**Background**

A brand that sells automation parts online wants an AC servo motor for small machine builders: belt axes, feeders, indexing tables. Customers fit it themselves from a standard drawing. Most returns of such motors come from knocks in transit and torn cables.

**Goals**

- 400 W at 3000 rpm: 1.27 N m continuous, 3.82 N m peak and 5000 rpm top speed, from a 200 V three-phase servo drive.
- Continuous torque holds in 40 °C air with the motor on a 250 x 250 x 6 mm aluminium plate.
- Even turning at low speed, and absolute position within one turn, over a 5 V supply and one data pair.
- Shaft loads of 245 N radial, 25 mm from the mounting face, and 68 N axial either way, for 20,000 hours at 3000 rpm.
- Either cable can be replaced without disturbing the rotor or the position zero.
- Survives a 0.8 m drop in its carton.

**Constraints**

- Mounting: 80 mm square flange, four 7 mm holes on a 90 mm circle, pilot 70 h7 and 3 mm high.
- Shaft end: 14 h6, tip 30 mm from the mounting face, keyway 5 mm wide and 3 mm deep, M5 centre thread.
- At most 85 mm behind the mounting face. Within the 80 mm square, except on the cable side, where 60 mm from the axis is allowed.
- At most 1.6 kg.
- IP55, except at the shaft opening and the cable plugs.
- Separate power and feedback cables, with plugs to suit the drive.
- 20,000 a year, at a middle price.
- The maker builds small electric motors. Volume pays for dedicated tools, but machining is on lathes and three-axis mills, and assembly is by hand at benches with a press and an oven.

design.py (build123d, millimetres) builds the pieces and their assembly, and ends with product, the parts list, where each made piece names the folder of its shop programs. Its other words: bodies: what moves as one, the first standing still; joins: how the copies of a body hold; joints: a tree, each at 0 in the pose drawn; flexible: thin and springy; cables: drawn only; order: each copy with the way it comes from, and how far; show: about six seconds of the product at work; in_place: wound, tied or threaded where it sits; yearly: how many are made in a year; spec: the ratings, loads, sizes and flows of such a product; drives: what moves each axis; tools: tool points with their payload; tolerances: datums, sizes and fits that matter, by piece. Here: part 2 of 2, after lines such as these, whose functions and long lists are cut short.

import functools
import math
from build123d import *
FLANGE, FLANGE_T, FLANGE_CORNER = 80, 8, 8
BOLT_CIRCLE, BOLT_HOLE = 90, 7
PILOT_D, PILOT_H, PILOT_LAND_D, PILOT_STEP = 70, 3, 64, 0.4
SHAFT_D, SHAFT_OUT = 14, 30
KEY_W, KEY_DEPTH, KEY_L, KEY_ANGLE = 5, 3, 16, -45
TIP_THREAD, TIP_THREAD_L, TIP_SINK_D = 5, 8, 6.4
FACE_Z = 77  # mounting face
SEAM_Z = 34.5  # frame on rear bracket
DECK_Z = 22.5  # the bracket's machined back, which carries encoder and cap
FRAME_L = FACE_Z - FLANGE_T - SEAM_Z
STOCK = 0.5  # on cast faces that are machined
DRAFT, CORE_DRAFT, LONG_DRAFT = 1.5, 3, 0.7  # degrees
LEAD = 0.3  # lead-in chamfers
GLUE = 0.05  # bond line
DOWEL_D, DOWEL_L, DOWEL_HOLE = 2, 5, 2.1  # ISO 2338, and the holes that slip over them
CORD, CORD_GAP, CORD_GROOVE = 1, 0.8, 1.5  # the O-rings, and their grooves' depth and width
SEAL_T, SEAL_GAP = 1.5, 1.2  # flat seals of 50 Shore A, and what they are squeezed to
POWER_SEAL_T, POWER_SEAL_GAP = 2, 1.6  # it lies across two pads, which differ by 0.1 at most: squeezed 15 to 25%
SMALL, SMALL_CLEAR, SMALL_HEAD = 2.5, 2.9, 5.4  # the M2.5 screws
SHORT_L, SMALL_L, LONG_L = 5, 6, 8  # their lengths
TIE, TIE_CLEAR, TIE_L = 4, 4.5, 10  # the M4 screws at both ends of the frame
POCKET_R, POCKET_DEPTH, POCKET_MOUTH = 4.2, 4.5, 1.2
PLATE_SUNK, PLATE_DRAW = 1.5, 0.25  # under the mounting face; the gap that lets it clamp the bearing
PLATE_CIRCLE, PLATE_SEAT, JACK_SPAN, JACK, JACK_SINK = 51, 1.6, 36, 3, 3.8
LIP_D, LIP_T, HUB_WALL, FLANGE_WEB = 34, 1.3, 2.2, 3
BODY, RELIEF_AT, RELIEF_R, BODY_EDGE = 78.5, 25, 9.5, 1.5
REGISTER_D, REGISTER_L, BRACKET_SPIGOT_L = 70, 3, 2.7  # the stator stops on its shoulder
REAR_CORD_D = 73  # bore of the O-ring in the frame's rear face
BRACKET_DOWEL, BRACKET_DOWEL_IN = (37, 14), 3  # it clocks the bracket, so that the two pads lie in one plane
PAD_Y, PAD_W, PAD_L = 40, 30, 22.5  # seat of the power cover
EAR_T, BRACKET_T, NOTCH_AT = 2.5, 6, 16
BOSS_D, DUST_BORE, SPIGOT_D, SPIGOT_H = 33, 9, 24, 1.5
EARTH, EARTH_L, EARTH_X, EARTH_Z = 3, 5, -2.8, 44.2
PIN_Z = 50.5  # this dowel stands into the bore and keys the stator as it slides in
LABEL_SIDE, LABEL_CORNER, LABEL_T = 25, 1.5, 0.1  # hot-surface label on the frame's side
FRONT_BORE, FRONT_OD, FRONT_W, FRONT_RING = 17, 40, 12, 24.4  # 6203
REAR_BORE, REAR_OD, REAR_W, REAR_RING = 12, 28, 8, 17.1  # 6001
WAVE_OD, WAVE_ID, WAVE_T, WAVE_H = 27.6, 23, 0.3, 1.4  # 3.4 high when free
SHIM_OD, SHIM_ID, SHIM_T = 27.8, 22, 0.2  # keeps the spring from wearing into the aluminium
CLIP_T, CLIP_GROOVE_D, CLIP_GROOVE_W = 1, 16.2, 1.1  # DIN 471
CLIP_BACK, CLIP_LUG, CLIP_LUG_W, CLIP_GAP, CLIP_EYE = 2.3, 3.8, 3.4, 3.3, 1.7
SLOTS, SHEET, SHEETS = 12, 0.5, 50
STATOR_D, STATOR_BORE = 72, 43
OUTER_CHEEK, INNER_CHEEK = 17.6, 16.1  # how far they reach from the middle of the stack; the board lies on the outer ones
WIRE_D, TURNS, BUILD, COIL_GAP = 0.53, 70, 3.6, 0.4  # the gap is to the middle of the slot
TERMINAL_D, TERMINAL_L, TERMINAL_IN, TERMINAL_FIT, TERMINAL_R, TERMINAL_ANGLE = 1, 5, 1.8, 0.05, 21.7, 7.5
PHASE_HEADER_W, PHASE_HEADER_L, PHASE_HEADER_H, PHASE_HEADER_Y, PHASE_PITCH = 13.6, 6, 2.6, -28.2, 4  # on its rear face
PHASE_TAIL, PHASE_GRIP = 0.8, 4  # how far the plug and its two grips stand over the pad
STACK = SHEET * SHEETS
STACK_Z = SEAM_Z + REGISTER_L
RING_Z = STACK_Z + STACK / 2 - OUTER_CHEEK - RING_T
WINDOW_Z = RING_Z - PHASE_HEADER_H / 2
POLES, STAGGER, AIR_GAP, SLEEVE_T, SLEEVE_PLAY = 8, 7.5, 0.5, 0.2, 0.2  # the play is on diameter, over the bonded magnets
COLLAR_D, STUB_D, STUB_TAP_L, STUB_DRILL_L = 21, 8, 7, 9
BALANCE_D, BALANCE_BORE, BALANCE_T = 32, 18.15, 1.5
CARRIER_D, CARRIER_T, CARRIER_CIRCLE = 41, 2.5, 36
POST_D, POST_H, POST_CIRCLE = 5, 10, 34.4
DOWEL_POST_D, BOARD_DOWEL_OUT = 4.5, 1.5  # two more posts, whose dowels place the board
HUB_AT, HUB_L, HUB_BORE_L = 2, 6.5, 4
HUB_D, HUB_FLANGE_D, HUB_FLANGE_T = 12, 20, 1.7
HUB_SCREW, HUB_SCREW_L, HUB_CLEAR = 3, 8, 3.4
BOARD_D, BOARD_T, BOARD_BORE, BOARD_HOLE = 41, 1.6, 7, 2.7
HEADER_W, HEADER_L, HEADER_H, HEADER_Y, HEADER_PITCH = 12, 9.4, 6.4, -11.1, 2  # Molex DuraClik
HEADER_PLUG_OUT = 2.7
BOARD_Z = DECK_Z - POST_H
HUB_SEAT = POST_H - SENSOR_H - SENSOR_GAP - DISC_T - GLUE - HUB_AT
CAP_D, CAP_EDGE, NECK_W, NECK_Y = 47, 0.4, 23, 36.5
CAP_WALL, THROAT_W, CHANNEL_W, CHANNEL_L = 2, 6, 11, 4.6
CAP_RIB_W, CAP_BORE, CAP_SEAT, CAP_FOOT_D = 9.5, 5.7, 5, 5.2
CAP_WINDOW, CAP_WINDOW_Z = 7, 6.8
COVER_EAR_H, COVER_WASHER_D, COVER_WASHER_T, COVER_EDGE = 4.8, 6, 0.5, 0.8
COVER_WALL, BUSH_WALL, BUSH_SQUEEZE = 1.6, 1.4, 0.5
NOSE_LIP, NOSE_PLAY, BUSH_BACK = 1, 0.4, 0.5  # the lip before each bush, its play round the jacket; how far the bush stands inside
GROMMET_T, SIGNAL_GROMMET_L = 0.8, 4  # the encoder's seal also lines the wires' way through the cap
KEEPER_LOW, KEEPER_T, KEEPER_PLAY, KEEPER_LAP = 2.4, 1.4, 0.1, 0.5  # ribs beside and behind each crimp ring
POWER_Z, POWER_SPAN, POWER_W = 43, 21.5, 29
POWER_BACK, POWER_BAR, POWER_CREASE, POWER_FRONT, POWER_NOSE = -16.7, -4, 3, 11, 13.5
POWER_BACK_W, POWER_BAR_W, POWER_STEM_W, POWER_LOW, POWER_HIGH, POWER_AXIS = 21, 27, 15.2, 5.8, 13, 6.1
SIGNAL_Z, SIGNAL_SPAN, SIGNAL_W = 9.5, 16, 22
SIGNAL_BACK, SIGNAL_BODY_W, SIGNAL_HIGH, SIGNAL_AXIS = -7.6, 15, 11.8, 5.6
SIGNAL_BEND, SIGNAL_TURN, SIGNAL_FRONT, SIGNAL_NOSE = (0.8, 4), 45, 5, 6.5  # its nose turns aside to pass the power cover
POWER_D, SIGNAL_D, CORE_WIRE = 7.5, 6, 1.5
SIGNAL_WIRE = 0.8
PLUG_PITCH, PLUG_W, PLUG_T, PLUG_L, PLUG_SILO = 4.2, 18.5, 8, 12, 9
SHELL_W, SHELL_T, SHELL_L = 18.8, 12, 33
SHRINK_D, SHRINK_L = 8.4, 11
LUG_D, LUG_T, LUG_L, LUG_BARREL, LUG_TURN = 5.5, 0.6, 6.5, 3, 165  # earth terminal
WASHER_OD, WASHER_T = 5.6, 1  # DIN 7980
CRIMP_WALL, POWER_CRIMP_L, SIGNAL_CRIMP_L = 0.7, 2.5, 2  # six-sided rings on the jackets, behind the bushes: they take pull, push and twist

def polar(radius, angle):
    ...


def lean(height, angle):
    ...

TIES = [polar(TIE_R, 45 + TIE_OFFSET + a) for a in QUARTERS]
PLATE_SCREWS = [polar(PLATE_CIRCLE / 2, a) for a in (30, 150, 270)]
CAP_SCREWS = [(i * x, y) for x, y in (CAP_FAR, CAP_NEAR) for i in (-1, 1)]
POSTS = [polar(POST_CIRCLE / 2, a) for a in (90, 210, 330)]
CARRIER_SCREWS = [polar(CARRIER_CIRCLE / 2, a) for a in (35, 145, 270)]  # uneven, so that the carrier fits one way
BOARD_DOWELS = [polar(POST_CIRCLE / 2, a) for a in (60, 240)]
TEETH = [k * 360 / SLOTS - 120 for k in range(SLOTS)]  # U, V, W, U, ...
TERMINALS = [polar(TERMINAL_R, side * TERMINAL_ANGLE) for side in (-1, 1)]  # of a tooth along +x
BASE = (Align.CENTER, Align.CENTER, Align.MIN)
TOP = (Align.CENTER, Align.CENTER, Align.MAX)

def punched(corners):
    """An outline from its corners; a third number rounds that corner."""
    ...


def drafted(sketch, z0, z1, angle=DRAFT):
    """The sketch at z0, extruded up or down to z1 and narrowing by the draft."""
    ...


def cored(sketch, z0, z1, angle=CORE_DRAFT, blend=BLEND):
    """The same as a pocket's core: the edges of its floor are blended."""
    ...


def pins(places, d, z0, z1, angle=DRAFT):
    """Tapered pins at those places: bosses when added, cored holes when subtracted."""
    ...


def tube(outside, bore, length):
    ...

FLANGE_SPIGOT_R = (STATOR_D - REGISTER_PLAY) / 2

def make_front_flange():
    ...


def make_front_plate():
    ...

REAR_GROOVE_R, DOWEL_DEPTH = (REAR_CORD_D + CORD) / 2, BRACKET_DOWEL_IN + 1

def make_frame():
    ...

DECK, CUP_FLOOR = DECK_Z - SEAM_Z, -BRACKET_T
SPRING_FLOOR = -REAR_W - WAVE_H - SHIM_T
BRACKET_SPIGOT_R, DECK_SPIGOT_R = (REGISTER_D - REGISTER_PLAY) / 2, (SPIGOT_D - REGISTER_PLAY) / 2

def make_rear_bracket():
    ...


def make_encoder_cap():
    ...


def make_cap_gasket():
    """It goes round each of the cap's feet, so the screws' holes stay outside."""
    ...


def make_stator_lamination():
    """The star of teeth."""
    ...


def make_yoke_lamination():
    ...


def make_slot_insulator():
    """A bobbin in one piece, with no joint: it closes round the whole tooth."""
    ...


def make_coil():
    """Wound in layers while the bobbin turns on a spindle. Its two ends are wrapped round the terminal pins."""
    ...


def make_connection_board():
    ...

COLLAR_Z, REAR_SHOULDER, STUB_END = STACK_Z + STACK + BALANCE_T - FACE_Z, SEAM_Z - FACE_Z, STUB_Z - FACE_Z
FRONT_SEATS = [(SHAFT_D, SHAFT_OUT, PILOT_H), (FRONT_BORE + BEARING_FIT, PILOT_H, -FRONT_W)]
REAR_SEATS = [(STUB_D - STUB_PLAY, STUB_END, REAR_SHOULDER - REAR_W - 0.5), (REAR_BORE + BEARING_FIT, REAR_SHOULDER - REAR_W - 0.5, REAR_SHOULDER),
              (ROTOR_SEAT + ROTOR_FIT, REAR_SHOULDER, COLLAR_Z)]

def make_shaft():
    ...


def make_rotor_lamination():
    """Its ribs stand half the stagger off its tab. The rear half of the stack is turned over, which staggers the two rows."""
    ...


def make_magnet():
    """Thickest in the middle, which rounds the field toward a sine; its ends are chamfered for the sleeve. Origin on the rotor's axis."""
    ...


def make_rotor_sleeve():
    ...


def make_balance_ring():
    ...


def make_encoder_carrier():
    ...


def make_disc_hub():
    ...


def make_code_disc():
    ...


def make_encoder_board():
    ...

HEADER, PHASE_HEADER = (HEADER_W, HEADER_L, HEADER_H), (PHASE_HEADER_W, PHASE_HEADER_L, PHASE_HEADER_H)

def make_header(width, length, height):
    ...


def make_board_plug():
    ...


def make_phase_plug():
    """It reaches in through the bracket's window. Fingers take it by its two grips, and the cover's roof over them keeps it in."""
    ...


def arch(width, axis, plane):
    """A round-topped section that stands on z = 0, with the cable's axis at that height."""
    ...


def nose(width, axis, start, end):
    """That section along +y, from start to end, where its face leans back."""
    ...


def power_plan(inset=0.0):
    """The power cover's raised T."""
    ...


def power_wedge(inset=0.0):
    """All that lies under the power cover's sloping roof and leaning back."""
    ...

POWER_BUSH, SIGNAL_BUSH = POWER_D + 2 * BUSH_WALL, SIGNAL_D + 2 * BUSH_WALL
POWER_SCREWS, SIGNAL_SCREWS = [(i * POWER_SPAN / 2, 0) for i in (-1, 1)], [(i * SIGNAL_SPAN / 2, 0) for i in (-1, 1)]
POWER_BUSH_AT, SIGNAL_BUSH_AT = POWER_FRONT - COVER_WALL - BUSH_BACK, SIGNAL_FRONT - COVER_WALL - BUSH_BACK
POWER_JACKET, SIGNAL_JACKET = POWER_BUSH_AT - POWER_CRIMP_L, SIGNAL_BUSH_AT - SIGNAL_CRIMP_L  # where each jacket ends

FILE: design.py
SIGNAL_WAY = Location((*SIGNAL_BEND, 0), (0, 0, SIGNAL_TURN))


def ring_keeper(jacket, axis, start, length):
    """Inside a cover: two ribs on the crimp ring's flats take a twist, and a forked rib behind it takes a push. The ring comes in from below."""
    back, flats = start - KEEPER_PLAY - KEEPER_T, jacket + 2 * (CRIMP_WALL + KEEPER_PLAY)
    with BuildPart() as ribs:
        with BuildSketch(mode=Mode.PRIVATE) as plan:
            with Locations((0, back)):
                Rectangle(POWER_W, start + length - back, align=(Align.CENTER, Align.MIN))
            with Locations((0, start - KEEPER_PLAY)):
                Rectangle(flats - 2 * lean(POWER_HIGH - axis, 1), POWER_W, align=(Align.CENTER, Align.MIN), mode=Mode.SUBTRACT)
        add(drafted(plan.sketch, POWER_HIGH, KEEPER_LOW, 1))
        extrude(arch(jacket - 2 * KEEPER_LAP, axis, Plane.XZ.offset(-start)), amount=2 * KEEPER_T, dir=(0, -1, 0), mode=Mode.SUBTRACT)
        with BuildSketch(Plane.XZ.offset(KEEPER_PLAY - start)):
            with Locations((0, KEEPER_LOW)):
                Trapezoid(flats + 4 * LEAD + 0.2, 3 * LEAD, 45, align=(Align.CENTER, Align.MIN))  # lead-in
        extrude(amount=length + 1, dir=(0, 1, 0), mode=Mode.SUBTRACT)
    return ribs.part


def power_hollow():
    """Seat of the seal, room for the leads, the tunnel for the bush, and the cable's way through the lip."""
    with BuildPart() as hollow:
        add(drafted(power_plan(COVER_WALL), 0, POWER_HIGH, 1) & power_wedge(COVER_WALL))
        add(ring_keeper(POWER_D, POWER_AXIS, POWER_JACKET, POWER_CRIMP_L), mode=Mode.SUBTRACT)
        add(drafted(power_plan(-0.2), 0, POWER_SEAL_GAP, 2))
        add(nose(POWER_BUSH, POWER_AXIS, POWER_BUSH_AT, POWER_NOSE - NOSE_LIP))
        add(nose(POWER_D + 2 * NOSE_PLAY, POWER_AXIS, POWER_FRONT, POWER_NOSE))
        add(pins([(x, POWER_CREASE + 2) for x, _ in POWER_SCREWS], 3, 0, COVER_EAR_H - COVER_WALL))  # cored out under the ears
    return hollow.part


def power_body():
    with BuildPart() as body:
        add(drafted(power_plan(), 0, POWER_HIGH + 1, 1) & power_wedge())
        fillet([edge for edge in body.edges() if edge.bounding_box().min.Z > POWER_HIGH - 0.01 and edge.center().Y > POWER_CREASE + 3], COVER_EDGE / 2)
    return body.part


def make_power_cover():
    """The ears seat on the frame; the walls stop short of it and squeeze the seal."""
    with BuildPart() as cover:
        with BuildSketch() as ears:
            half = POWER_W / 2
            Polygon((-half, POWER_BAR - 2), (half, POWER_BAR - 2), (half, POWER_CREASE + 2), (half - 4, POWER_NOSE - 1), (4 - half, POWER_NOSE - 1), (-half, POWER_CREASE + 2), align=None)
            fillet(ears.vertices(), 2)
        extrude(amount=COVER_EAR_H, taper=2)
        add(power_body())
        add(nose(POWER_BUSH + 2 * COVER_WALL - 0.2, POWER_AXIS, POWER_FRONT - 1, POWER_NOSE))
        add(power_hollow(), mode=Mode.SUBTRACT)
        add(pins(POWER_SCREWS, SMALL_CLEAR + 0.1, 0, COVER_EAR_H, 1), mode=Mode.SUBTRACT)
    return cover.part


def make_power_seal():
    """Gasket and cable bush in one. The cover squeezes the bush onto the jacket; a pull goes from the crimp ring through the bush to the cover's lip."""
    with BuildPart() as seal:
        extrude(power_plan(), amount=POWER_SEAL_T)
        extrude(power_plan(COVER_WALL), amount=POWER_SEAL_T, mode=Mode.SUBTRACT)
        add(nose(POWER_BUSH + BUSH_SQUEEZE, POWER_AXIS + BUSH_SQUEEZE / 2, POWER_BUSH_AT, POWER_NOSE - NOSE_LIP))
        with Locations(Location((0, POWER_FRONT, POWER_AXIS), (90, 0, 0))):
            Cylinder(POWER_D / 2, 10, mode=Mode.SUBTRACT)
    return seal.part


def signal_plan(inset=0.0):
    """The encoder cover's raised part: waisted at its screws, with the front turned aside."""
    half, front, back = SIGNAL_BODY_W / 2 - inset, SIGNAL_FRONT - inset, SIGNAL_BACK + inset
    right, left = [(SIGNAL_WAY * Location((side * (half - 1), front))).position for side in (1, -1)]
    with BuildSketch() as plan:
        Polygon((-half, back), (half, back), (half, right.Y - (half - right.X) / lean(1, SIGNAL_TURN)), (right.X, right.Y), (left.X, left.Y), (left.X, 0), (-half, 0), align=None)
        with Locations(*SIGNAL_SCREWS):
            Circle(COVER_WASHER_D / 2 + 0.1 + inset, mode=Mode.SUBTRACT)
        fillet(plan.vertices().group_by(Axis.Y)[0], 0.6 if inset > 0 else 1.2)
    return plan.sketch


def signal_hollow():
    with BuildPart() as hollow:
        add(cored(signal_plan(COVER_WALL), 0, SIGNAL_HIGH - COVER_WALL, 1, COVER_WALL / 4))
        with Locations(SIGNAL_WAY):
            add(ring_keeper(SIGNAL_D, SIGNAL_AXIS, SIGNAL_JACKET, SIGNAL_CRIMP_L), mode=Mode.SUBTRACT)
            add(nose(SIGNAL_BUSH, SIGNAL_AXIS, SIGNAL_BUSH_AT, SIGNAL_NOSE - NOSE_LIP))
            add(nose(SIGNAL_D + 2 * NOSE_PLAY, SIGNAL_AXIS, SIGNAL_FRONT - 1, SIGNAL_NOSE))
        add(drafted(signal_plan(-0.2), 0, SEAL_GAP, 2))
    return hollow.part


def make_encoder_cover():
    with BuildPart() as cover:
        with BuildSketch():
            RectangleRounded(SIGNAL_W, 7, 2.5)
        extrude(amount=COVER_EAR_H, taper=2)
        add(drafted(signal_plan(), 0, SIGNAL_HIGH, 1))
        with BuildSketch(Plane.YZ):
            with Locations((SIGNAL_BACK, SIGNAL_HIGH)):
                Rectangle(2, 2, rotation=45)  # bevel on the back edge
        extrude(amount=SIGNAL_W, both=True, mode=Mode.SUBTRACT)
        with Locations(SIGNAL_WAY):
            add(nose(SIGNAL_BUSH + 2 * COVER_WALL - 0.2, SIGNAL_AXIS, SIGNAL_FRONT - 1, SIGNAL_NOSE))
        add(signal_hollow(), mode=Mode.SUBTRACT)
        add(pins(SIGNAL_SCREWS, SMALL_CLEAR + 0.1, 0, COVER_EAR_H, 1), mode=Mode.SUBTRACT)
    return cover.part


def make_encoder_seal():
    with BuildPart() as seal:
        extrude(signal_plan(), amount=SEAL_T)
        extrude(signal_plan(COVER_WALL), amount=SEAL_T, mode=Mode.SUBTRACT)
        with Locations(SIGNAL_WAY):
            with Locations((0, SIGNAL_BUSH_AT)):
                Box(SIGNAL_BUSH + 3, COVER_WALL, SEAL_T, align=(Align.CENTER, Align.MIN, Align.MIN))
            add(nose(SIGNAL_BUSH + BUSH_SQUEEZE, SIGNAL_AXIS + BUSH_SQUEEZE / 2, SIGNAL_BUSH_AT, SIGNAL_NOSE - NOSE_LIP))
            with Locations(Location((0, SIGNAL_FRONT, SIGNAL_AXIS), (90, 0, 0))):
                Cylinder(SIGNAL_D / 2, 10, mode=Mode.SUBTRACT)
        # Rim, sleeve and bore of the window's lining
        for grow, z0, z1, mode in ((0.7, 0, SEAL_T, Mode.ADD), (-0.02, -SIGNAL_GROMMET_L, 0, Mode.ADD), (-GROMMET_T, -SIGNAL_GROMMET_L, SEAL_T, Mode.SUBTRACT)):
            with Locations((0, CAP_WINDOW_Z - SIGNAL_Z, z0)):
                Cylinder(CAP_WINDOW / 2 + grow, z1 - z0, align=BASE, mode=mode)
    return seal.part


# ================================================================ bought parts
def make_power_plug():
    """Four ways in a row, with side latches. Origin where the cores enter; it mates toward +x."""
    with BuildPart() as plug:
        Box(PLUG_L, PLUG_W, PLUG_T, align=(Align.MIN, Align.CENTER, Align.CENTER))
        fillet(plug.edges().filter_by(Axis.X), 1)
        with BuildSketch(Plane.YZ.offset(PLUG_L)):
            with GridLocations(PLUG_PITCH, 0, 4, 1):
                RectangleRounded(PLUG_PITCH - 0.5, PLUG_T - 3, 1.2)
                Circle(1.1, mode=Mode.SUBTRACT)
        extrude(amount=PLUG_SILO)
        with BuildSketch(Plane.YZ):
            with GridLocations(PLUG_PITCH, 0, 4, 1):
                Circle(1.5)
        extrude(amount=5, mode=Mode.SUBTRACT)
        with BuildSketch():
            edge, tip = PLUG_W / 2, PLUG_L + PLUG_SILO - 2
            Polygon((7, edge - 1), (9, edge - 1), (9, edge + 0.8), (tip - 3, edge + 0.8), (tip - 3, edge), (tip, edge + 1), (tip, edge + 1.8),
                    (4, edge + 1.8), (1, edge + 2.6), (1, edge + 1.4), (7, edge + 0.8), align=None)
            mirror(about=Plane.XZ)
        extrude(amount=PLUG_T / 4, both=True)
    return plug.part


def make_encoder_plug():
    """Six-way shielded socket in a grey shell. Origin where the cable enters; it mates toward +x."""
    with BuildPart() as plug:
        for x, wide in ((0, SHELL_W - 5), (8, SHELL_W - 2), (SHELL_L, SHELL_W - 2)):
            with BuildSketch(Plane.YZ.offset(x)):
                RectangleRounded(wide, SHELL_T, 1.2)
        loft(ruled=True)
        with Locations((SHELL_L - 9, 0, 0)):
            Box(14, SHELL_W + 1.5, SHELL_T - 4)  # release buttons
        with Locations((8, 0, 0), (11, 0, 0)):
            Box(1.5, SHELL_W - 0.5, SHELL_T - 2)  # grip ribs
        with BuildSketch(Plane.YZ.offset(SHELL_L)):
            RectangleRounded(SHELL_W - 6, SHELL_T - 4, 1)
            Rectangle(SHELL_W - 8, SHELL_T - 6, mode=Mode.SUBTRACT)
        extrude(amount=3)
        with BuildSketch(Plane.YZ):
            Circle(SIGNAL_D / 2 + 0.5)
        extrude(amount=4, mode=Mode.SUBTRACT)
    return plug.part


def make_shrink_sleeve():
    return tube(SHRINK_D, POWER_D, SHRINK_L)


def make_earth_lug():
    with BuildPart() as lug:
        with BuildSketch():
            Circle(LUG_D / 2)
            Rectangle(LUG_BARREL, LUG_L, align=(Align.CENTER, Align.MIN))
            Circle(EARTH / 2 + 0.1, mode=Mode.SUBTRACT)
        extrude(amount=LUG_T)
        with BuildSketch(Plane.XZ.offset(-LUG_L)):
            with Locations((0, LUG_BARREL / 2 + 0.1)):
                Circle(LUG_BARREL / 2)
                Circle(CORE_WIRE / 2 + 0.1, mode=Mode.SUBTRACT)
        extrude(amount=3.5)
    return lug.part


def make_lock_washer():
    """Pressed flat."""
    with BuildPart() as washer:
        add(tube(WASHER_OD, WASHER_OD - 2 * WASHER_T, WASHER_T))
        with Locations(Location((WASHER_OD / 2, 0, WASHER_T / 2), (30, 0, 0))):
            Box(WASHER_OD / 2, 0.2, 4 * WASHER_T, mode=Mode.SUBTRACT)  # the slanting split
    return washer.part


def make_pin(d, length, lead):
    with BuildPart() as pin:
        Cylinder(d / 2, length, align=BASE)
        chamfer(pin.edges().filter_by(GeomType.CIRCLE), lead)
    return pin.part


def make_crimp_ring(jacket, length):
    """As the six-sided die leaves it, its flats toward x."""
    with BuildPart() as ring:
        with BuildSketch() as section:
            RegularPolygon(jacket / 2 + CRIMP_WALL, 6, major_radius=False, rotation=30)
            fillet(section.vertices(), CRIMP_WALL)
            Circle(jacket / 2, mode=Mode.SUBTRACT)
        extrude(amount=length)
    return ring.part


def make_cover_washer():
    return tube(COVER_WASHER_D, SMALL + 0.2, COVER_WASHER_T)


def make_spring_shim():
    return tube(SHIM_OD, SHIM_ID, SHIM_T)


def make_hot_label():
    """A warning triangle of self-adhesive film. Its black print, three waves of heat over a bar, is drawn as openings."""
    wave = [(0.6 * math.sin(math.radians(45 * k)), 0.8 * k - 3) for k in range(9)]
    with BuildPart() as label:
        with BuildSketch():
            add(punched([(*polar(LABEL_SIDE / math.sqrt(3), a), LABEL_CORNER) for a in (90, 210, 330)]))
            with Locations((0, -4.6)):
                Rectangle(10, 1, mode=Mode.SUBTRACT)
            with Locations((-3, 0), (0, 0), (3, 0)):
                Polygon(*[(x + 0.5, y) for x, y in wave], *[(x - 0.5, y) for x, y in wave[::-1]], align=None, mode=Mode.SUBTRACT)
        extrude(amount=LABEL_T)
    return label.part


def make_screw(d, length, head_d, head_h, key=0):
    """ISO 4762 with a key size, else ISO 7045. Origin under the head."""
    with BuildPart() as screw:
        Cylinder(head_d / 2, head_h, align=BASE)
        fillet(screw.edges().sort_by(Axis.Z)[-1], 0.1 * d if key else 0.5 * head_h)
        Cylinder(d / 2, length, align=TOP)
        chamfer(screw.edges().sort_by(Axis.Z)[0], 0.12 * d)
        with BuildSketch(Plane.XY.offset(head_h)):
            if key:
                RegularPolygon(key / 2, 6, major_radius=False)
            else:
                Rectangle(1.1 * d, 0.24 * d)
                Rectangle(0.24 * d, 1.1 * d)
        extrude(amount=-0.55 * head_h, mode=Mode.SUBTRACT)
    return screw.part


def make_inner_ring(bore, outside, width):
    with BuildPart() as ring:
        add(tube(outside, bore, width))
        chamfer(ring.edges().filter_by(GeomType.CIRCLE), LEAD)
        with Locations((0, 0, width / 2)):
            Torus(outside / 2 + width / 6, width / 4 + 0.02, mode=Mode.SUBTRACT)  # raceway
    return ring.part


def make_outer_ring(inner, outside, width):
    with BuildPart() as ring:
        add(tube(outside, inner + 0.6, width))
        chamfer(ring.edges().filter_by(GeomType.CIRCLE), LEAD)
        with Locations((0, 0, width / 2)):
            Torus(inner / 2 + width / 6, width / 4)
    return ring.part


def make_o_ring(bore):
    with BuildPart() as ring:
        Torus(bore / 2 + CORD / 2, CORD / 2)
    return ring.part


def make_wave_spring():
    wave = (WAVE_H - WAVE_T) / 2
    rims = [Edge.make_spline([(*polar(d / 2, a), wave + wave * math.cos(math.radians(3 * a))) for a in range(0, 360, 10)], periodic=True) for d in (WAVE_ID, WAVE_OD)]
    with BuildPart() as spring:
        extrude(Face.make_surface_from_curves(*rims), amount=WAVE_T, dir=(0, 0, 1))
    return spring.part


def make_circlip():
    inner, across = CLIP_GROOVE_D / 2, (CLIP_GAP + CLIP_LUG_W) / 2
    with BuildPart() as clip:
        with BuildSketch():
            with Locations((0, 0.2 * CLIP_BACK)):
                Circle(inner + 0.8 * CLIP_BACK)
            with Locations((-across, -0.6 * inner), (across, -0.6 * inner)):
                Rectangle(CLIP_LUG_W, inner + CLIP_LUG, align=(Align.CENTER, Align.MAX))
            Circle(inner + CLIP_LUG, mode=Mode.INTERSECT)
            Circle(inner, mode=Mode.SUBTRACT)
            Rectangle(CLIP_GAP, inner + 2 * CLIP_LUG, align=(Align.CENTER, Align.MAX), mode=Mode.SUBTRACT)
            down = math.sqrt((inner + CLIP_LUG - CLIP_EYE) ** 2 - across**2)
            with Locations((-across, -down), (across, -down)):
                Circle(CLIP_EYE / 2, mode=Mode.SUBTRACT)
        extrude(amount=CLIP_T)
    return clip.part


# ================================================================ assembly
def up(z, x=0, y=0, turn=0):
    return Location((x, y, z), (0, 0, turn))


def down(z, x=0, y=0):
    """A piece whose +z points to the rear."""
    return Location((x, y, z), (0, 180, 0))


def along(x, y, z):
    """A ring or sleeve under a cover: its +z runs with the cable."""
    return Location((x, y, z), (-90, 0, 0))


POWER_SEAT = Location(Plane((0, -PAD_Y, POWER_Z), (1, 0, 0), (0, -1, 0)))
SIGNAL_SEAT = Location(Plane((0, -NECK_Y, SIGNAL_Z), (1, 0, 0), (0, -1, 0)))
SIGNAL_NOSE_AT = SIGNAL_SEAT * SIGNAL_WAY
LUG_AT = POWER_SEAT * up(0, EARTH_X, EARTH_Z - POWER_Z, LUG_TURN)
COVER_SEATS = [seat * up(COVER_EAR_H, x, y) for seat, places in ((POWER_SEAT, POWER_SCREWS), (SIGNAL_SEAT, SIGNAL_SCREWS)) for x, y in places]
POLES_AT = [up(STACK_Z + STACK / 2, turn=tooth) for tooth in TEETH]
MAGNET_ANGLES = [KEY_ANGLE + k * 360 / POLES + row * STAGGER / 2 for row in (-1, 1) for k in range(POLES)]
TURNED_OVER = Location((0, 0, SHEET), (180, 0, 0))
POWER_PLUG_AT = Location((65, 43, PLUG_T / 2), (0, 0, 167))
ENCODER_PLUG_AT = Location(Plane((85, 72.5, 32.5), x_dir=(0.4, -0.5, -0.8), z_dir=(0.2, 0.8, -0.4)))
SHRINK_AT = Location(Plane((78.5, 42, 5.5), z_dir=(3, 10, 3)))
# The label lies flat on the frame's side, which leans by its draft
LABEL_AT = Location(Plane((BODY / 2 - lean(STOCK + FRAME_L / 2, LONG_DRAFT), 0, SEAM_Z + FRAME_L / 2), (0, 1, 0), (1, 0, lean(1, LONG_DRAFT))))

if __name__ == "__main__":
    stator_sheet, yoke_sheet, rotor_sheet = make_stator_lamination(), make_yoke_lamination(), make_rotor_lamination()
    insulator, coil, terminal = make_slot_insulator(), make_coil(), make_pin(TERMINAL_D, TERMINAL_L, LEAD)
    magnet, balance_ring, dowel = make_magnet(), make_balance_ring(), make_pin(DOWEL_D, DOWEL_L, 0.2)
    flange_screw, bracket_screw = make_screw(TIE, TIE_L, 7, 4, key=3), make_screw(TIE, TIE_L, 7, 4, key=3)
    short_screw, small_screw = make_screw(SMALL, SHORT_L, 5, 2.1), make_screw(SMALL, SMALL_L, 5, 2.1)
    cap_screw, cover_screw, cover_washer = make_screw(SMALL, LONG_L, 4.5, 2.5, key=2), make_screw(SMALL, LONG_L, 5, 2.1), make_cover_washer()
    short_screw_places = [*[up(FACE_Z - PLATE_SUNK + PLATE_SEAT, x, y) for x, y in PLATE_SCREWS],
                          *[down(BOARD_Z - BOARD_T, x, y) for x, y in POSTS]]
    dowel_places = [up(SEAM_Z + BRACKET_DOWEL_IN - DOWEL_L, *BRACKET_DOWEL), *[down(DECK_Z) * up(POST_H + BOARD_DOWEL_OUT - DOWEL_L, x, y) for x, y in BOARD_DOWELS]]
    assembly = Compound(children=[
        up(SEAM_Z) * make_frame(),  # Frame-1
        up(FACE_Z) * make_front_flange(),  # Front flange-1
        up(FACE_Z - PLATE_SUNK) * make_front_plate(),  # Front plate-1
        up(SEAM_Z) * make_rear_bracket(),  # Rear bracket-1
        up(FACE_Z - FLANGE_T - CORD_GAP / 2) * make_o_ring(STATOR_D),  # Flange O-ring-1
        up(SEAM_Z + CORD_GAP / 2) * make_o_ring(REAR_CORD_D),  # Bracket O-ring-1
        *[up(FACE_Z - POCKET_DEPTH, x, y) * flange_screw for x, y in TIES],  # Flange screw
        *[down(SEAM_Z - EAR_T, x, y) * bracket_screw for x, y in TIES],  # Bracket screw
        *[place * short_screw for place in short_screw_places],  # Short pan screw
        *[down(DECK_Z - CARRIER_T, x, y) * small_screw for x, y in CARRIER_SCREWS],  # Pan screw
        *[place * cover_washer for place in COVER_SEATS],  # Cover washer
        *[place * up(COVER_WASHER_T) * cover_screw for place in COVER_SEATS],  # Cover screw
        *[down(DECK_Z - CAP_SEAT, x, y) * cap_screw for x, y in CAP_SCREWS],  # Cap screw
        *[up(STACK_Z + k * SHEET) * stator_sheet for k in range(SHEETS)],  # Stator lamination
        *[up(STACK_Z + k * SHEET) * yoke_sheet for k in range(SHEETS)],  # Yoke lamination
        POWER_SEAT * up(-DOWEL_L, 0, PIN_Z - POWER_Z) * dowel,  # Stator pin-1
        *[place * dowel for place in dowel_places],  # Dowel
        *[place * insulator for place in POLES_AT],  # Slot insulator
        *[place * coil for place in POLES_AT],  # Stator coil
        *[place * up(TERMINAL_IN - INNER_CHEEK - TERMINAL_L, x, y) * terminal for place in POLES_AT for x, y in TERMINALS],  # Terminal pin
        up(RING_Z) * make_connection_board(),  # Connection board-1
        down(RING_Z, 0, PHASE_HEADER_Y) * make_header(*PHASE_HEADER),  # Phase header-1
        down(RING_Z, 0, PHASE_HEADER_Y) * make_phase_plug(),  # Phase plug-1
        up(FACE_Z, turn=KEY_ANGLE) * make_shaft(),  # Shaft-1
        *[up(STACK_Z + STACK - (k + 1) * SHEET, turn=KEY_ANGLE) * (up(0) if k < SHEETS / 2 else TURNED_OVER) * rotor_sheet for k in range(SHEETS)],  # Rotor lamination
        *[up(STACK_Z + k // POLES * STACK / 2, turn=angle) * magnet for k, angle in enumerate(MAGNET_ANGLES)],  # Rotor magnet
        up(STACK_Z) * make_rotor_sleeve(),  # Rotor sleeve-1
        *[up(z) * balance_ring for z in (STACK_Z + STACK, STACK_Z - BALANCE_T)],  # Balance ring
        up(FACE_Z - FRONT_W) * make_inner_ring(FRONT_BORE, FRONT_RING, FRONT_W),  # Front bearing inner ring-1
        up(FACE_Z - FRONT_W) * make_outer_ring(FRONT_RING, FRONT_OD, FRONT_W),  # Front bearing outer ring-1
        up(SEAM_Z - REAR_W) * make_inner_ring(REAR_BORE, REAR_RING, REAR_W),  # Rear bearing inner ring-1
        up(SEAM_Z - REAR_W) * make_outer_ring(REAR_RING, REAR_OD, REAR_W),  # Rear bearing outer ring-1
        up(SEAM_Z + SPRING_FLOOR) * make_spring_shim(),  # Spring shim-1
        up(SEAM_Z + SPRING_FLOOR + SHIM_T) * make_wave_spring(),  # Wave spring-1
        up(FACE_Z) * make_circlip(),  # Circlip-1
        down(DECK_Z) * make_encoder_carrier(),  # Encoder carrier-1
        down(DECK_Z - HUB_AT) * make_disc_hub(),  # Disc hub-1
        down(DECK_Z - HUB_AT - HUB_SEAT - GLUE) * make_code_disc(),  # Encoder disc-1
        down(DECK_Z - HUB_AT - HUB_L) * make_screw(HUB_SCREW, HUB_SCREW_L, 5.5, 3, key=2.5),  # Hub screw, thread lock-1
        down(BOARD_Z) * make_encoder_board(),  # Encoder board-1
        down(BOARD_Z - BOARD_T, 0, HEADER_Y) * make_header(*HEADER),  # Board header-1
        down(BOARD_Z - BOARD_T, 0, HEADER_Y) * make_board_plug(),  # Board plug-1
        up(DECK_Z - (SEAL_T + SEAL_GAP) / 2) * make_cap_gasket(),  # Cap gasket-1
        up(0) * make_encoder_cap(),  # Encoder cap-1
        LUG_AT * make_earth_lug(),  # Earth lug-1
        LUG_AT * up(LUG_T) * make_lock_washer(),  # Lock washer-1
        LUG_AT * up(LUG_T + WASHER_T) * make_screw(EARTH, EARTH_L, 5.6, 2.4),  # Earth screw-1
        POWER_SEAT * along(0, POWER_JACKET, POWER_AXIS) * make_crimp_ring(POWER_D, POWER_CRIMP_L),  # Power crimp ring-1
        SIGNAL_NOSE_AT * along(0, SIGNAL_JACKET, SIGNAL_AXIS) * make_crimp_ring(SIGNAL_D, SIGNAL_CRIMP_L),  # Encoder crimp ring-1
        POWER_SEAT * make_power_seal(),  # Power seal-1
        POWER_SEAT * make_power_cover(),  # Power cover-1
        SIGNAL_SEAT * make_encoder_seal(),  # Encoder seal-1
        SIGNAL_SEAT * make_encoder_cover(),  # Encoder cover-1
        SHRINK_AT * make_shrink_sleeve(),  # Shrink sleeve-1
        POWER_PLUG_AT * make_power_plug(),  # Power plug-1
        ENCODER_PLUG_AT * make_encoder_plug(),  # Encoder plug-1
        LABEL_AT * make_hot_label(),  # Hot-surface label-1
    ])


def copies(piece, first, last=None):
    return [f"{piece}-{k}" for k in range(first, (last or first) + 1)]


def put(names, way, travel):
    return {"put": [names] if isinstance(names, str) else names, "from": way, "travel": travel}


def made(folder, material, finish):
    return {"folder": folder, "material": material, "finish": finish}


def on(place, x=0, y=0, z=0):
    """A point of a placed piece, in the product's frame."""
    return (place * Location((x, y, z))).position


def cable(d, finish, first, points, last, held=None):
    """A smooth run through the points that sets out along first and arrives along last; held: its way at points in between."""
    points = [Vector(p) for p in points]
    ways = [first, *[(b - a).normalized() * (c - b).length + (c - b).normalized() * (b - a).length for a, b, c in zip(points, points[1:], points[2:])], last]
    for k, way in (held or {}).items():
        ways[k] = way
    return {"d": d, "finish": finish, "through": [["stator", [round(v, 2) for v in p], [round(v, 3) for v in Vector(way).normalized()]] for p, way in zip(points, ways)]}


FRONT, REAR, SIDE, INWARD = [0, 0, 1], [0, 0, -1], [0, -1, 0], [0, 1, 0]
SIGNAL_OUT, SHRINK_IN = on(SIGNAL_NOSE_AT, y=1) - on(SIGNAL_NOSE_AT), on(SHRINK_AT) - on(SHRINK_AT, z=1)
POWER_PLUG_IN, ENCODER_PLUG_IN = [on(place, x=1) - on(place) for place in (POWER_PLUG_AT, ENCODER_PLUG_AT)]
POWER_RUN = [(-9, -48, 78), (-17.5, -47, 84.5), (-37.5, -35.5, 89.5), (-45.5, -11, 87.5), (-42, 8.5, 85.5), (-34, 32.5, 85.5), (-14, 58, 77.5),
             (20.5, 75.5, 61.5), (47, 87.5, 36), (76.5, 76, 18)]
SIGNAL_RUN = [(-18, -43.5, 28), (-28, -43, 35), (-43.5, -35, 46), (-61, -14, 56), (-66, 14, 62), (-46, 45, 66), (-13, 68, 67), (27, 84, 63), (60, 85, 54)]
CORES = ["red plastic", "white plastic", "blue plastic", "#5f9e2f plastic"]  # U, V, W, earth
PAIRS = ["red plastic", "black plastic", "#7fb8e0 plastic", "white plastic"]  # 5 V, 0 V, data +, data -
PIGTAILS = [
    cable(POWER_D, "black rubber", FRONT, [on(POWER_SEAT, 0, POWER_JACKET, POWER_AXIS), on(POWER_SEAT, 0, POWER_NOSE + 0.5, POWER_AXIS), *POWER_RUN,
                                           on(SHRINK_AT, z=SHRINK_L), on(SHRINK_AT)], SHRINK_IN, {1: FRONT, -2: SHRINK_IN}),
    cable(SIGNAL_D, "black rubber", SIGNAL_OUT, [on(SIGNAL_NOSE_AT, 0, SIGNAL_JACKET, SIGNAL_AXIS), on(SIGNAL_NOSE_AT, 0, SIGNAL_NOSE + 0.5, SIGNAL_AXIS), *SIGNAL_RUN,
                                                 on(ENCODER_PLUG_AT), on(ENCODER_PLUG_AT, x=4)], ENCODER_PLUG_IN, {1: SIGNAL_OUT, -2: ENCODER_PLUG_IN})]
PLUG_CORES = [cable(CORE_WIRE, colour, SHRINK_IN, [on(SHRINK_AT) + Vector(1.6 * k, -0.5 * k, 0), on(POWER_PLUG_AT, 5, k * PLUG_PITCH)], POWER_PLUG_IN)
              for k, colour in zip((-1.5, -0.5, 0.5, 1.5), CORES)]
# Each phase core bends over the plug, then runs to the jacket with a little slack.
CORE_BEND, WINDOW_Y = 3 * CORE_WIRE, WINDOW_Z - POWER_Z
PHASE_LEADS = [cable(CORE_WIRE, colour, REAR, [on(POWER_SEAT, 2.1 * k, POWER_JACKET, POWER_AXIS + 0.3), on(POWER_SEAT, 2.4 * k, 0, POWER_AXIS + 1.2),
                                               on(POWER_SEAT, PHASE_PITCH * k, WINDOW_Y + CORE_BEND, PHASE_TAIL + CORE_BEND), on(POWER_SEAT, PHASE_PITCH * k, WINDOW_Y, PHASE_TAIL)],
                     INWARD, {1: REAR}) for k, colour in zip((-1, 0, 1), CORES)]

# The earth core has a loop of slack, so that it is the last to be pulled off.
LUG_MOUTH, LUG_IN = on(LUG_AT, 0, LUG_L, LUG_BARREL / 2 + 0.1), on(LUG_AT) - on(LUG_AT, y=1)
EARTH_LEAD = cable(CORE_WIRE, CORES[3], REAR, [on(POWER_SEAT, 1.2, POWER_JACKET, POWER_AXIS - 1.8), on(POWER_SEAT, 4.3, -5, 2.4), on(POWER_SEAT, 0, -9.5, 2.2), LUG_MOUTH, LUG_MOUTH + LUG_IN],
                   LUG_IN, {1: REAR, 2: (-1, 0, 0), 3: LUG_IN})
# The encoder's wires lie in a loop on the cap's floor, so that the cap comes off far enough to pull their plug.
PLUG_Y, PLUG_Z, LOOP_Z, BEND = HEADER_Y - HEADER_L / 2 - HEADER_PLUG_OUT, BOARD_Z - BOARD_T - HEADER_H / 2, CAP_WALL + 0.6, 2.4
BOARD_WIRES = [cable(SIGNAL_WIRE, colour, -SIGNAL_OUT, [on(SIGNAL_NOSE_AT, -k, SIGNAL_JACKET, SIGNAL_AXIS), on(SIGNAL_SEAT, 1 - 0.9 * k, -0.3, SIGNAL_AXIS - 1.4), (-k, -NECK_Y, CAP_WINDOW_Z),
                                                        (-k, SIGNAL_GROMMET_L - NECK_Y, CAP_WINDOW_Z), (-k, -CAP_D / 2, LOOP_Z), (-12 - k, -4, LOOP_Z), (-4, 7 + k, LOOP_Z), (4 + k, -1, LOOP_Z + 0.9),
                                                        (k, PLUG_Y, LOOP_Z + 0.9), (1.3 * k, PLUG_Y - BEND, (PLUG_Z + LOOP_Z + 0.9) / 2), (HEADER_PITCH * k, PLUG_Y, PLUG_Z)],
                     INWARD, {2: INWARD, 3: INWARD, 4: INWARD, 8: SIDE}) for k, colour in zip((1.5, 0.5, -0.5, -1.5), PAIRS)]
STATOR_SHEETS, YOKE_SHEETS, ROTOR_SHEETS = [copies(f"{stack} lamination", 1, SHEETS) for stack in ("Stator", "Yoke", "Rotor")]
BOBBINS, COILS, MAGNETS = copies("Slot insulator", 1, SLOTS), copies("Stator coil", 1, SLOTS), copies("Rotor magnet", 1, 2 * POLES)
PIN_PAIRS = [copies("Terminal pin", 2 * k + 1, 2 * k + 2) for k in range(SLOTS)]

product = {
    "name": "AC servo motor, 400 W, 80 mm flange",
    "yearly": 20000,
    "pieces": {
        "Frame": made("frame", "aluminium A380", "black paint"),
        "Front flange": made("front_flange", "aluminium A380", "aluminium"),
        "Front plate": made("front_plate", "free-cutting steel 11SMnPb30", "zinc steel"),
        "Rear bracket": made("rear_bracket", "aluminium A380", "black paint"),
        "Encoder cap": made("encoder_cap", "aluminium A380", "black paint"),
        "Stator lamination": made("stator_lamination", "electrical steel M400-50A", "steel"),
        "Yoke lamination": made("yoke_lamination", "electrical steel M400-50A", "steel"),
        "Slot insulator": made("slot_insulator", "PPS-GF40", "#d8cfb8 plastic"),
        "Connection board": made("connection_board", "FR4", "green"),
        "Shaft": {**made("shaft", "steel C45", "steel"),
                  "threads": [{"male": False, "d": TIP_THREAD, "pitch": 0.8, "from": [0, 0, SHAFT_OUT], "to": [0, 0, SHAFT_OUT - TIP_THREAD_L]}]},
        "Rotor lamination": made("rotor_lamination", "electrical steel M400-50A", "steel"),
        "Rotor sleeve": made("rotor_sleeve", "stainless steel 304", "stainless steel"),
        "Balance ring": made("balance_ring", "brass C260", "brass"),
        "Encoder carrier": made("encoder_carrier", "aluminium A380", "aluminium"),
        "Disc hub": made("disc_hub", "free-cutting steel 11SMnPb30", "blackened steel"),
        "Encoder board": made("encoder_board", "FR4", "green"),
        "Cap gasket": made("cap_gasket", "rubber NBR", "black rubber"),
        "Power cover": made("power_cover", "PBT-GF30 V0", "black plastic"),
        "Power seal": made("power_seal", "rubber NBR", "black rubber"),
        "Encoder cover": made("encoder_cover", "PBT-GF30 V0", "black plastic"),
        "Encoder seal": made("encoder_seal", "rubber NBR", "black rubber"),
        "Stator coil": {"bought": f"enamelled copper wire {WIRE_D} mm, class H, {TURNS} turns wound on the bobbin", "material": "copper", "finish": "copper", "grams": 10.9},
        "Terminal pin": {"bought": "bobbin terminal pin 1 x 5, tinned, knurled at its foot", "material": "brass", "finish": "tin", "grams": 0.03},
        "Rotor magnet": {"bought": "neodymium arc magnet N48SH, 14 x 3.5 x 12.5, nickel plated", "material": "neodymium", "finish": "nickel", "grams": 4.2},
        "Encoder disc": {"bought": "glass code disc 26 x 11.6 x 1, reflective, 256 lines and absolute track, for the iC-PZ2656", "material": "glass", "finish": "chrome", "grams": 1.1},
        # Both bearings: clearance C3 (11 to 25 um, of which the k5 seat takes 1 to 14), non-contact seals on both sides, greased for life
        "Front bearing inner ring": {"bought": "BEARING 6203", "grams": 17},
        "Front bearing outer ring": {"bought": "BEARING 6203", "grams": 48},
        "Rear bearing inner ring": {"bought": "BEARING 6001", "grams": 6},
        "Rear bearing outer ring": {"bought": "BEARING 6001", "grams": 15},
        "Spring shim": {"bought": "bearing shim ring 22 x 27.8 x 0.2", "material": "spring steel", "finish": "bright steel", "grams": 0.36},
        "Wave spring": {"bought": "wave spring washer for bearing 6001, 27.6 x 23 x 0.3, 40 N", "material": "spring steel", "finish": "bright steel", "grams": 0.43, "flexible": True},
        "Circlip": {"bought": "shaft circlip DIN 471 17 x 1, groove 16.2 x 1.1", "material": "spring steel", "finish": "blackened spring steel", "grams": 0.83, "flexible": True},
        "Flange O-ring": {"bought": "ORING 72x1"},
        "Bracket O-ring": {"bought": "ORING 73x1"},
        # All four dowels are m6 in H7, and go in with retaining compound.
        "Stator pin": {"bought": "ISO2338 2x5"},
        "Dowel": {"bought": "ISO2338 2x5"},
        # All screws but the earth screw go in with thread lock: M4 at 2 N m, M3 at 1, M2.5 at 0.35, and those of the front plate at 0.2.
        "Flange screw": {"bought": "ISO4762 M4x10", "finish": "blackened steel"},
        "Bracket screw": {"bought": "ISO4762 M4x10", "finish": "zinc steel"},
        "Short pan screw": {"bought": "ISO7045 M2.5x5", "finish": "zinc steel"},
        "Pan screw": {"bought": "ISO7045 M2.5x6", "finish": "zinc steel"},
        "Cover screw": {"bought": "ISO7045 M2.5x8", "finish": "zinc steel"},
        "Cover washer": {"bought": "ISO7089 M2.5", "finish": "zinc steel"},  # comes captive on its screw
        "Cap screw": {"bought": "ISO4762 M2.5x8", "finish": "zinc steel"},
        "Hub screw, thread lock": {"bought": "ISO4762 M3x8"},
        "Earth screw": {"bought": "ISO7045 M3x5", "finish": "zinc steel"},
        "Lock washer": {"bought": "spring lock washer M3, DIN 7980, square section, 3.1 x 5.6 x 1", "material": "spring steel", "finish": "zinc steel", "grams": 0.1},  # comes captive on its screw
        "Earth lug": {"bought": "bare crimp ring terminal M3, 0.5 mm2", "material": "copper", "finish": "tin", "grams": 0.25},
        "Hot-surface label": {"bought": "warning label ISO 7010 W017, hot surface, 25 mm triangle, self-adhesive polyester film for 150 C", "material": "PBT", "finish": "#f5c400 plastic", "grams": 0.04},
        "Phase header": {"bought": "low power header, 3 ways at 4 mm, side entry, surface mount, keyed, 300 V 9 A, 125 C", "material": "PPS", "finish": "black plastic", "grams": 0.3},
        "Phase plug": {"bought": "low power plug with crimp contacts, 3 ways at 4 mm, keyed, 300 V 9 A, 125 C", "material": "PPS", "finish": "black plastic", "grams": 0.6},
        "Power crimp ring": {"bought": "hexagon crimp ring for a 7.5 mm cable, 2.5 long", "material": "brass", "finish": "tin", "grams": 0.5},
        "Encoder crimp ring": {"bought": "hexagon crimp ring for a 6 mm cable, 2 long", "material": "brass", "finish": "tin", "grams": 0.3},
        "Board header": {"bought": "Molex DuraClik header 502352-0400, 4 ways, 3 A, 125 C", "material": "PA6", "finish": "#e8dcc0 plastic", "grams": 0.6},
        "Board plug": {"bought": "Molex DuraClik ISL plug 560123-0400, 4 ways, keyed, 3 A, 125 C", "material": "PBT", "finish": "white plastic", "grams": 0.6},
        "Shrink sleeve": {"bought": "heat-shrink tube 12/6, 11 long", "material": "rubber", "finish": "black rubber", "grams": 0.15},
        "Power plug": {"bought": "power plug, 4 ways at 4.2 mm, keyed, with latches, 600 V 9 A", "material": "PA6", "finish": "#d9d2b4 plastic", "grams": 4},
        "Encoder plug": {"bought": "encoder plug, 6 ways, shielded, keyed, IEEE 1394 style, 1 A", "material": "PBT", "finish": "#6d726e plastic", "grams": 11},
    },
    "bodies": {
        "stator": ["Frame-1"],
        "rotor": ["Shaft-1", *ROTOR_SHEETS, *MAGNETS, "Rotor sleeve-1", *copies("Balance ring", 1, 2), "Front bearing inner ring-1", "Rear bearing inner ring-1",
                  "Circlip-1", "Disc hub-1", "Encoder disc-1", "Hub screw, thread lock-1"],
    },
    "joins": [
        # Each stack is baked into one pack by its sheets' coating; the hot yoke is shrunk over the teeth and the hot frame over the yoke
        *[[star, yoke, "press"] for star, yoke in zip(STATOR_SHEETS, YOKE_SHEETS)],
        *[[sheet, "Frame-1", "press"] for sheet in YOKE_SHEETS],
        # Yoke and rotor stack are also bonded over their whole seats and keyways, with a retaining compound for 175 C and gaps up to 0.15.
        # It holds them without backlash where a punched size leaves no grip, and when the warm frame outgrows the yoke
        *[[sheet, "Frame-1", "glue"] for sheet in YOKE_SHEETS], *[[sheet, "Shaft-1", "glue"] for sheet in ROTOR_SHEETS],
        ["Stator pin-1", "Frame-1", "press"], ["Dowel-1", "Frame-1", "press"], *[[dowel, "Encoder carrier-1", "press"] for dowel in copies("Dowel", 2, 3)],
        # The impregnating varnish binds every coil to its bobbin, and this to its whole tooth
        *[[coil, bobbin, "glue"] for coil, bobbin in zip(COILS, BOBBINS)],
        *[[bobbin, STATOR_SHEETS[SHEETS // 2], "glue"] for bobbin in BOBBINS],
        *[join for pair, bobbin, coil in zip(PIN_PAIRS, BOBBINS, COILS) for pin in pair
          for join in ([pin, bobbin, "press"], [pin, coil, "solder"], [pin, "Connection board-1", "solder"])],
        *[[piece, "Shaft-1", "press"] for piece in [*ROTOR_SHEETS, "Front bearing inner ring-1", "Rear bearing inner ring-1"]],
        *[[ring, "Shaft-1", "glue"] for ring in copies("Balance ring", 1, 2)],
        # Each magnet is bonded to all the sheets under it, and the sleeve to all the magnets
        *[[magnet, ROTOR_SHEETS[SHEETS * 3 // 4 if k < POLES else SHEETS // 4], "glue"] for k, magnet in enumerate(MAGNETS)],
        ["Rotor sleeve-1", MAGNETS[0], "glue"],
        ["Encoder disc-1", "Disc hub-1", "glue"],
        ["Hot-surface label-1", "Frame-1", "glue"],
        ["Board header-1", "Encoder board-1", "solder"], ["Phase header-1", "Connection board-1", "solder"],
        ["Board plug-1", "Board header-1", "snap"], ["Phase plug-1", "Phase header-1", "snap"],  # friction locks, which a pull opens
    ],
    "joints": [{"name": "shaft", "type": "hinge", "on": "stator", "moves": "rotor", "at": [0, 0, FACE_Z], "axis": [0, 0, 1]}],
    # 5000 rpm at most. The rated torque holds in air of 40 C, with the flange on an aluminium plate 250 x 250 x 6.
    # It then loses 62 W: the housing stands at 80 to 100 C, the encoder's parts (all for 125 C) at up to 110 and the winding (class F varnish) at up to 135.
    "drives": [{"joint": "shaft", "by": ["Stator coil-1", "Rotor magnet-1"], "rated": 1.27, "peak": 3.82, "speed": 30000, "brake": False}],
    "tools": [{"on": "Shaft-1", "at": [0, 0, FACE_Z + SHAFT_OUT], "payload_kg": 6.9}],
    # Both rails come from a servo drive, which is left out; it also holds the fuses, the overload cut-out and the stop circuit.
    # 200 V three-phase, 2.7 A rated, 8.5 A peak: power plug, power pigtail, phase plug and header, connection board, terminal pins, twelve coils in star.
    # Protective earth: power plug, power pigtail, earth lug on the frame's bare pad; flange, bracket and cap seat on bare faces.
    # 5 V, 0.15 A and one RS-485 pair: encoder plug, encoder pigtail, board plug, encoder board.
    "cables": [*PIGTAILS, *PLUG_CORES, *PHASE_LEADS, EARTH_LEAD, *BOARD_WIRES],
    "spec": {"size": [None, None, FACE_Z + SHAFT_OUT], "grams": 1400,
             "ip": 55,  # apart from the shaft opening and the two plugs
             "volts": 200, "watts": 400, "rpm": 3000, "mates": [["Front flange-1", f"PCD {BOLT_CIRCLE}"], ["Shaft-1", f"M{TIP_THREAD}"]],
             "loads": [{"on": "Shaft-1", "newtons": 245, "way": [1, 0, 0], "at": [0, 0, FACE_Z + SHAFT_OUT - 5]},
                       {"on": "Shaft-1", "newtons": 68, "way": [0, 0, -1], "at": [0, 0, FACE_Z + SHAFT_OUT]}, {"joint": "shaft", "newton_metres": 3.82}]},
    "tolerances": {
        "Front flange": {"general": "ISO 2768-mK", "datums": [[FLANGE / 2 - 2, 0, 0], [PILOT_D / 2, 0, 1]],
                         "features": [{"at": [PILOT_D / 2, 0, 1], "size": "h7"}, {"at": [FRONT_OD / 2, 0, -FRONT_W / 2], "size": "H6", "position": 0.02, "ra": 0.8},
                                      {"at": [FLANGE_SPIGOT_R, 0, -FLANGE_T - 2], "size": "js6", "position": 0.02},
                                      {"at": [FLANGE / 2 - 2, 0, -FLANGE_T], "place": 0.03}, {"at": [LIP_D / 2 + 1, 0, -FRONT_W], "place": 0.03}]},
        "Frame": {"general": "ISO 2768-mK", "datums": [[0, BODY / 2 - 1, FRAME_L], [STATOR_D / 2, 0, FRAME_L / 2]],
                  "features": [{"at": [STATOR_D / 2, 0, FRAME_L / 2], "size": "JS6"}, {"at": [REGISTER_D / 2, 0, REGISTER_L - 1], "size": "JS6", "position": 0.02},
                               {"at": [0, BODY / 2 - 0.7, 0], "place": 0.03}, {"at": [STATOR_D / 2 - 0.5, 0, REGISTER_L], "place": 0.05},
                               {"at": [STATOR_D / 2 + CORD, 0, FRAME_L - CORD_GAP], "place": 0.025}, {"at": [REAR_GROOVE_R, 0, CORD_GAP], "place": 0.025},
                               {"at": [PAD_W / 4, -PAD_Y, PAD_L / 5], "place": 0.03}, {"at": [*BRACKET_DOWEL, 1], "size": "H7", "position": 0.04}]},
        "Rear bracket": {"general": "ISO 2768-mK", "datums": [[0, BODY / 2 - 1, 0], [BRACKET_SPIGOT_R, 0, 1]],
                         "features": [{"at": [BRACKET_SPIGOT_R, 0, 1], "size": "js6"}, {"at": [REAR_OD / 2, 0, -REAR_W / 2], "size": "H6", "position": 0.02, "ra": 0.8},
                                      {"at": [DECK_SPIGOT_R, 0, DECK - SPIGOT_H / 2], "size": "h7", "position": 0.03}, {"at": [CARRIER_CIRCLE / 2, 0, DECK], "place": 0.03},
                                      {"at": [WAVE_OD / 2 - 1, 0, SPRING_FLOOR], "place": 0.05}, {"at": [BRACKET_SPIGOT_R - 0.7, 0, BRACKET_SPIGOT_L], "place": 0.05},
                                      {"at": [PAD_W / 3, -PAD_Y, -BRACKET_T / 2], "place": 0.03}, {"at": [*BRACKET_DOWEL, -1], "position": 0.05}]},
        "Shaft": {"general": "ISO 2768-mK", "datums": [[COLLAR_D / 2 - 1, 0, -FRONT_W], [FRONT_SEATS[1][0] / 2, 0, -FRONT_W / 2]],
                  "features": [{"at": [-SHAFT_D / 2, 0, SHAFT_OUT / 2], "size": "h6", "position": 0.02, "ra": 0.8},
                               *[{"at": [-d / 2, 0, (start + end) / 2], "size": "js5", "ra": 0.4} for d, start, end in (FRONT_SEATS[1], REAR_SEATS[1])],
                               *[{"at": [-d / 2, 0, (start + end) / 2], "size": size, "position": zone} for (d, start, end), size, zone in zip(REAR_SEATS[::2], ("js5", "h6"), (0.01, 0.02))],
                               {"at": [STUB_D / 2 - 1, 0, STUB_END], "place": 0.05}, {"at": [-REAR_BORE / 2 - 1, 0, REAR_SHOULDER], "place": 0.05}]},
        "Disc hub": {"general": "ISO 2768-fH", "datums": [[STUB_D / 2 - 1, 0, HUB_BORE_L], [STUB_D / 2, 0, HUB_BORE_L / 2]],
                     "features": [{"at": [STUB_D / 2, 0, HUB_BORE_L / 2], "size": "H7"}, {"at": [HUB_FLANGE_D / 2 - 2, 0, HUB_SEAT], "place": 0.03}]},
        "Encoder carrier": {"general": "ISO 2768-mK", "datums": [[CARRIER_CIRCLE / 2, 0, 0], [SPIGOT_D / 2, 0, 1]],
                            "features": [{"at": [SPIGOT_D / 2, 0, 1], "size": "H7"}, *[{"at": [x + POST_D / 2 - 0.6, y, POST_H], "place": 0.03} for x, y in POSTS],
                                         *[{"at": [x, y, POST_H - 1], "size": "H7", "position": 0.04} for x, y in BOARD_DOWELS]]},
    },
    "order": [
        # The stacks come as packs, not sheet by sheet
        *[{"group": f"pole {k}", "steps": [{"put": [bobbin]}, put(pair, REAR, 5), {"put": [coil], "in_place": "wound"}]}
          for k, (bobbin, pair, coil) in enumerate(zip(BOBBINS, PIN_PAIRS, COILS), 1)],
        {"group": "yoke", "steps": [{"put": YOKE_SHEETS[:1]}, *[put(sheet, FRONT, 5) for sheet in YOKE_SHEETS[1:]]]},
        {"group": "phase board", "steps": [{"put": ["Connection board-1"]}, put("Phase header-1", REAR, 10)]},
        {"group": "wound stator", "steps": [
            {"put": STATOR_SHEETS[:1]}, *[put(sheet, FRONT, 5) for sheet in STATOR_SHEETS[1:]],
            *[put(f"@pole {k}", [*polar(1, tooth), 0], 15) for k, tooth in enumerate(TEETH, 1)],
            put("@yoke", FRONT, 35), put("@phase board", REAR, 10)]},
        {"group": "front end", "steps": [{"put": ["Front flange-1"]}, put(["Front bearing inner ring-1", "Front bearing outer ring-1"], FRONT, 20)]},
        {"group": "magnet rotor", "steps": [
            # The compound goes into the stack's bore and onto the seat just before pressing, and is wiped off the bearing's shoulder.
            {"put": ["Shaft-1"]}, put("Balance ring-1", REAR, 55), *[put(sheet, REAR, 55) for sheet in ROTOR_SHEETS], put("Balance ring-2", REAR, 30),
            *[put(magnet, [*polar(1, angle), 0], 10) for magnet, angle in zip(MAGNETS, MAGNET_ANGLES)], put("Rotor sleeve-1", REAR, 50),
            # Both bearings are pressed on by their inner rings, the front one while the shaft stands on its rear shoulder.
            put("@front end", FRONT, 50), put("Circlip-1", FRONT, 35), put("Front plate-1", FRONT, 35), put(copies("Short pan screw", 1, 3), FRONT, 15),
            put(["Rear bearing inner ring-1", "Rear bearing outer ring-1"], REAR, 25), put("Flange O-ring-1", REAR, 55)]},
        {"group": "carrier", "steps": [{"put": ["Encoder carrier-1"]}, put(copies("Dowel", 2, 3), REAR, 10)]},
        {"group": "board", "steps": [{"put": ["Encoder board-1"]}, put("Board header-1", REAR, 10)]},
        # The yoke is coated with its compound, which cures while the frame is still hot.
        {"put": ["Frame-1"]}, put("Stator pin-1", SIDE, 10), put("Dowel-1", REAR, 10), put("@wound stator", FRONT, 45),
        put("Bracket O-ring-1", REAR, 10), put("Rear bracket-1", REAR, 15), put(copies("Bracket screw", 1, 4), REAR, 25),
        # A guide rod, screwed into the shaft's rear end, runs in the bracket's bore and keeps the magnets off the teeth until bearing and spigot take over.
        put("Spring shim-1", FRONT, 50), put("Wave spring-1", FRONT, 50), put("@magnet rotor", FRONT, 60), put(copies("Flange screw", 1, 4), FRONT, 20),
        put("@carrier", REAR, 10), put(copies("Pan screw", 1, 3), REAR, 20), put("Disc hub-1", REAR, 15), put("Hub screw, thread lock-1", REAR, 15),
        # The disc lies on soft glue and is centred by its track to 0.003 (1 arcmin), under a microscope, while the shaft turns in its own bearings; then light cures the glue.
        put("Encoder disc-1", REAR, 15),
        # The controller stores the magnets' zero, with the rotor locked by current, and what error remains against a master encoder.
        # The encoder's wires are led through seal, cap and gasket before their contacts go into the board plug
        put("@board", REAR, 10), put(copies("Short pan screw", 4, 6), REAR, 15), put("Board plug-1", SIDE, 15),
        put("Cap gasket-1", REAR, 20), put("Encoder cap-1", REAR, 25), put(copies("Cap screw", 1, 4), REAR, 30),
        put("Hot-surface label-1", [1, 0, 0], 10),
        # Each pigtail comes with its seal and crimp ring on, the power pigtail with its phase plug and earth lug too
        put("Power seal-1", SIDE, 10), put("Earth lug-1", SIDE, 10), put("Lock washer-1", SIDE, 10), put("Earth screw-1", SIDE, 10),
        put("Power crimp ring-1", SIDE, 15), put("Phase plug-1", SIDE, 20), put("Power cover-1", SIDE, 20),
        put("Encoder seal-1", SIDE, 10), put("Encoder crimp ring-1", SIDE, 15), put("Encoder cover-1", SIDE, 20),
        put(copies("Cover washer", 1, 4), SIDE, 20), put(copies("Cover screw", 1, 4), SIDE, 20),
        {"put": ["Shrink sleeve-1"], "in_place": "threaded"}, put("Power plug-1", FRONT, 20), put("Encoder plug-1", FRONT, 20),
    ],
    "show": [{"move": {"shaft": 90}, "seconds": 0.7}, {"move": {"shaft": 180}, "seconds": 0.7}, {"move": {"shaft": 0}, "seconds": 1},
             {"move": {"shaft": 1440}, "seconds": 3.6, "steady": True}],
}
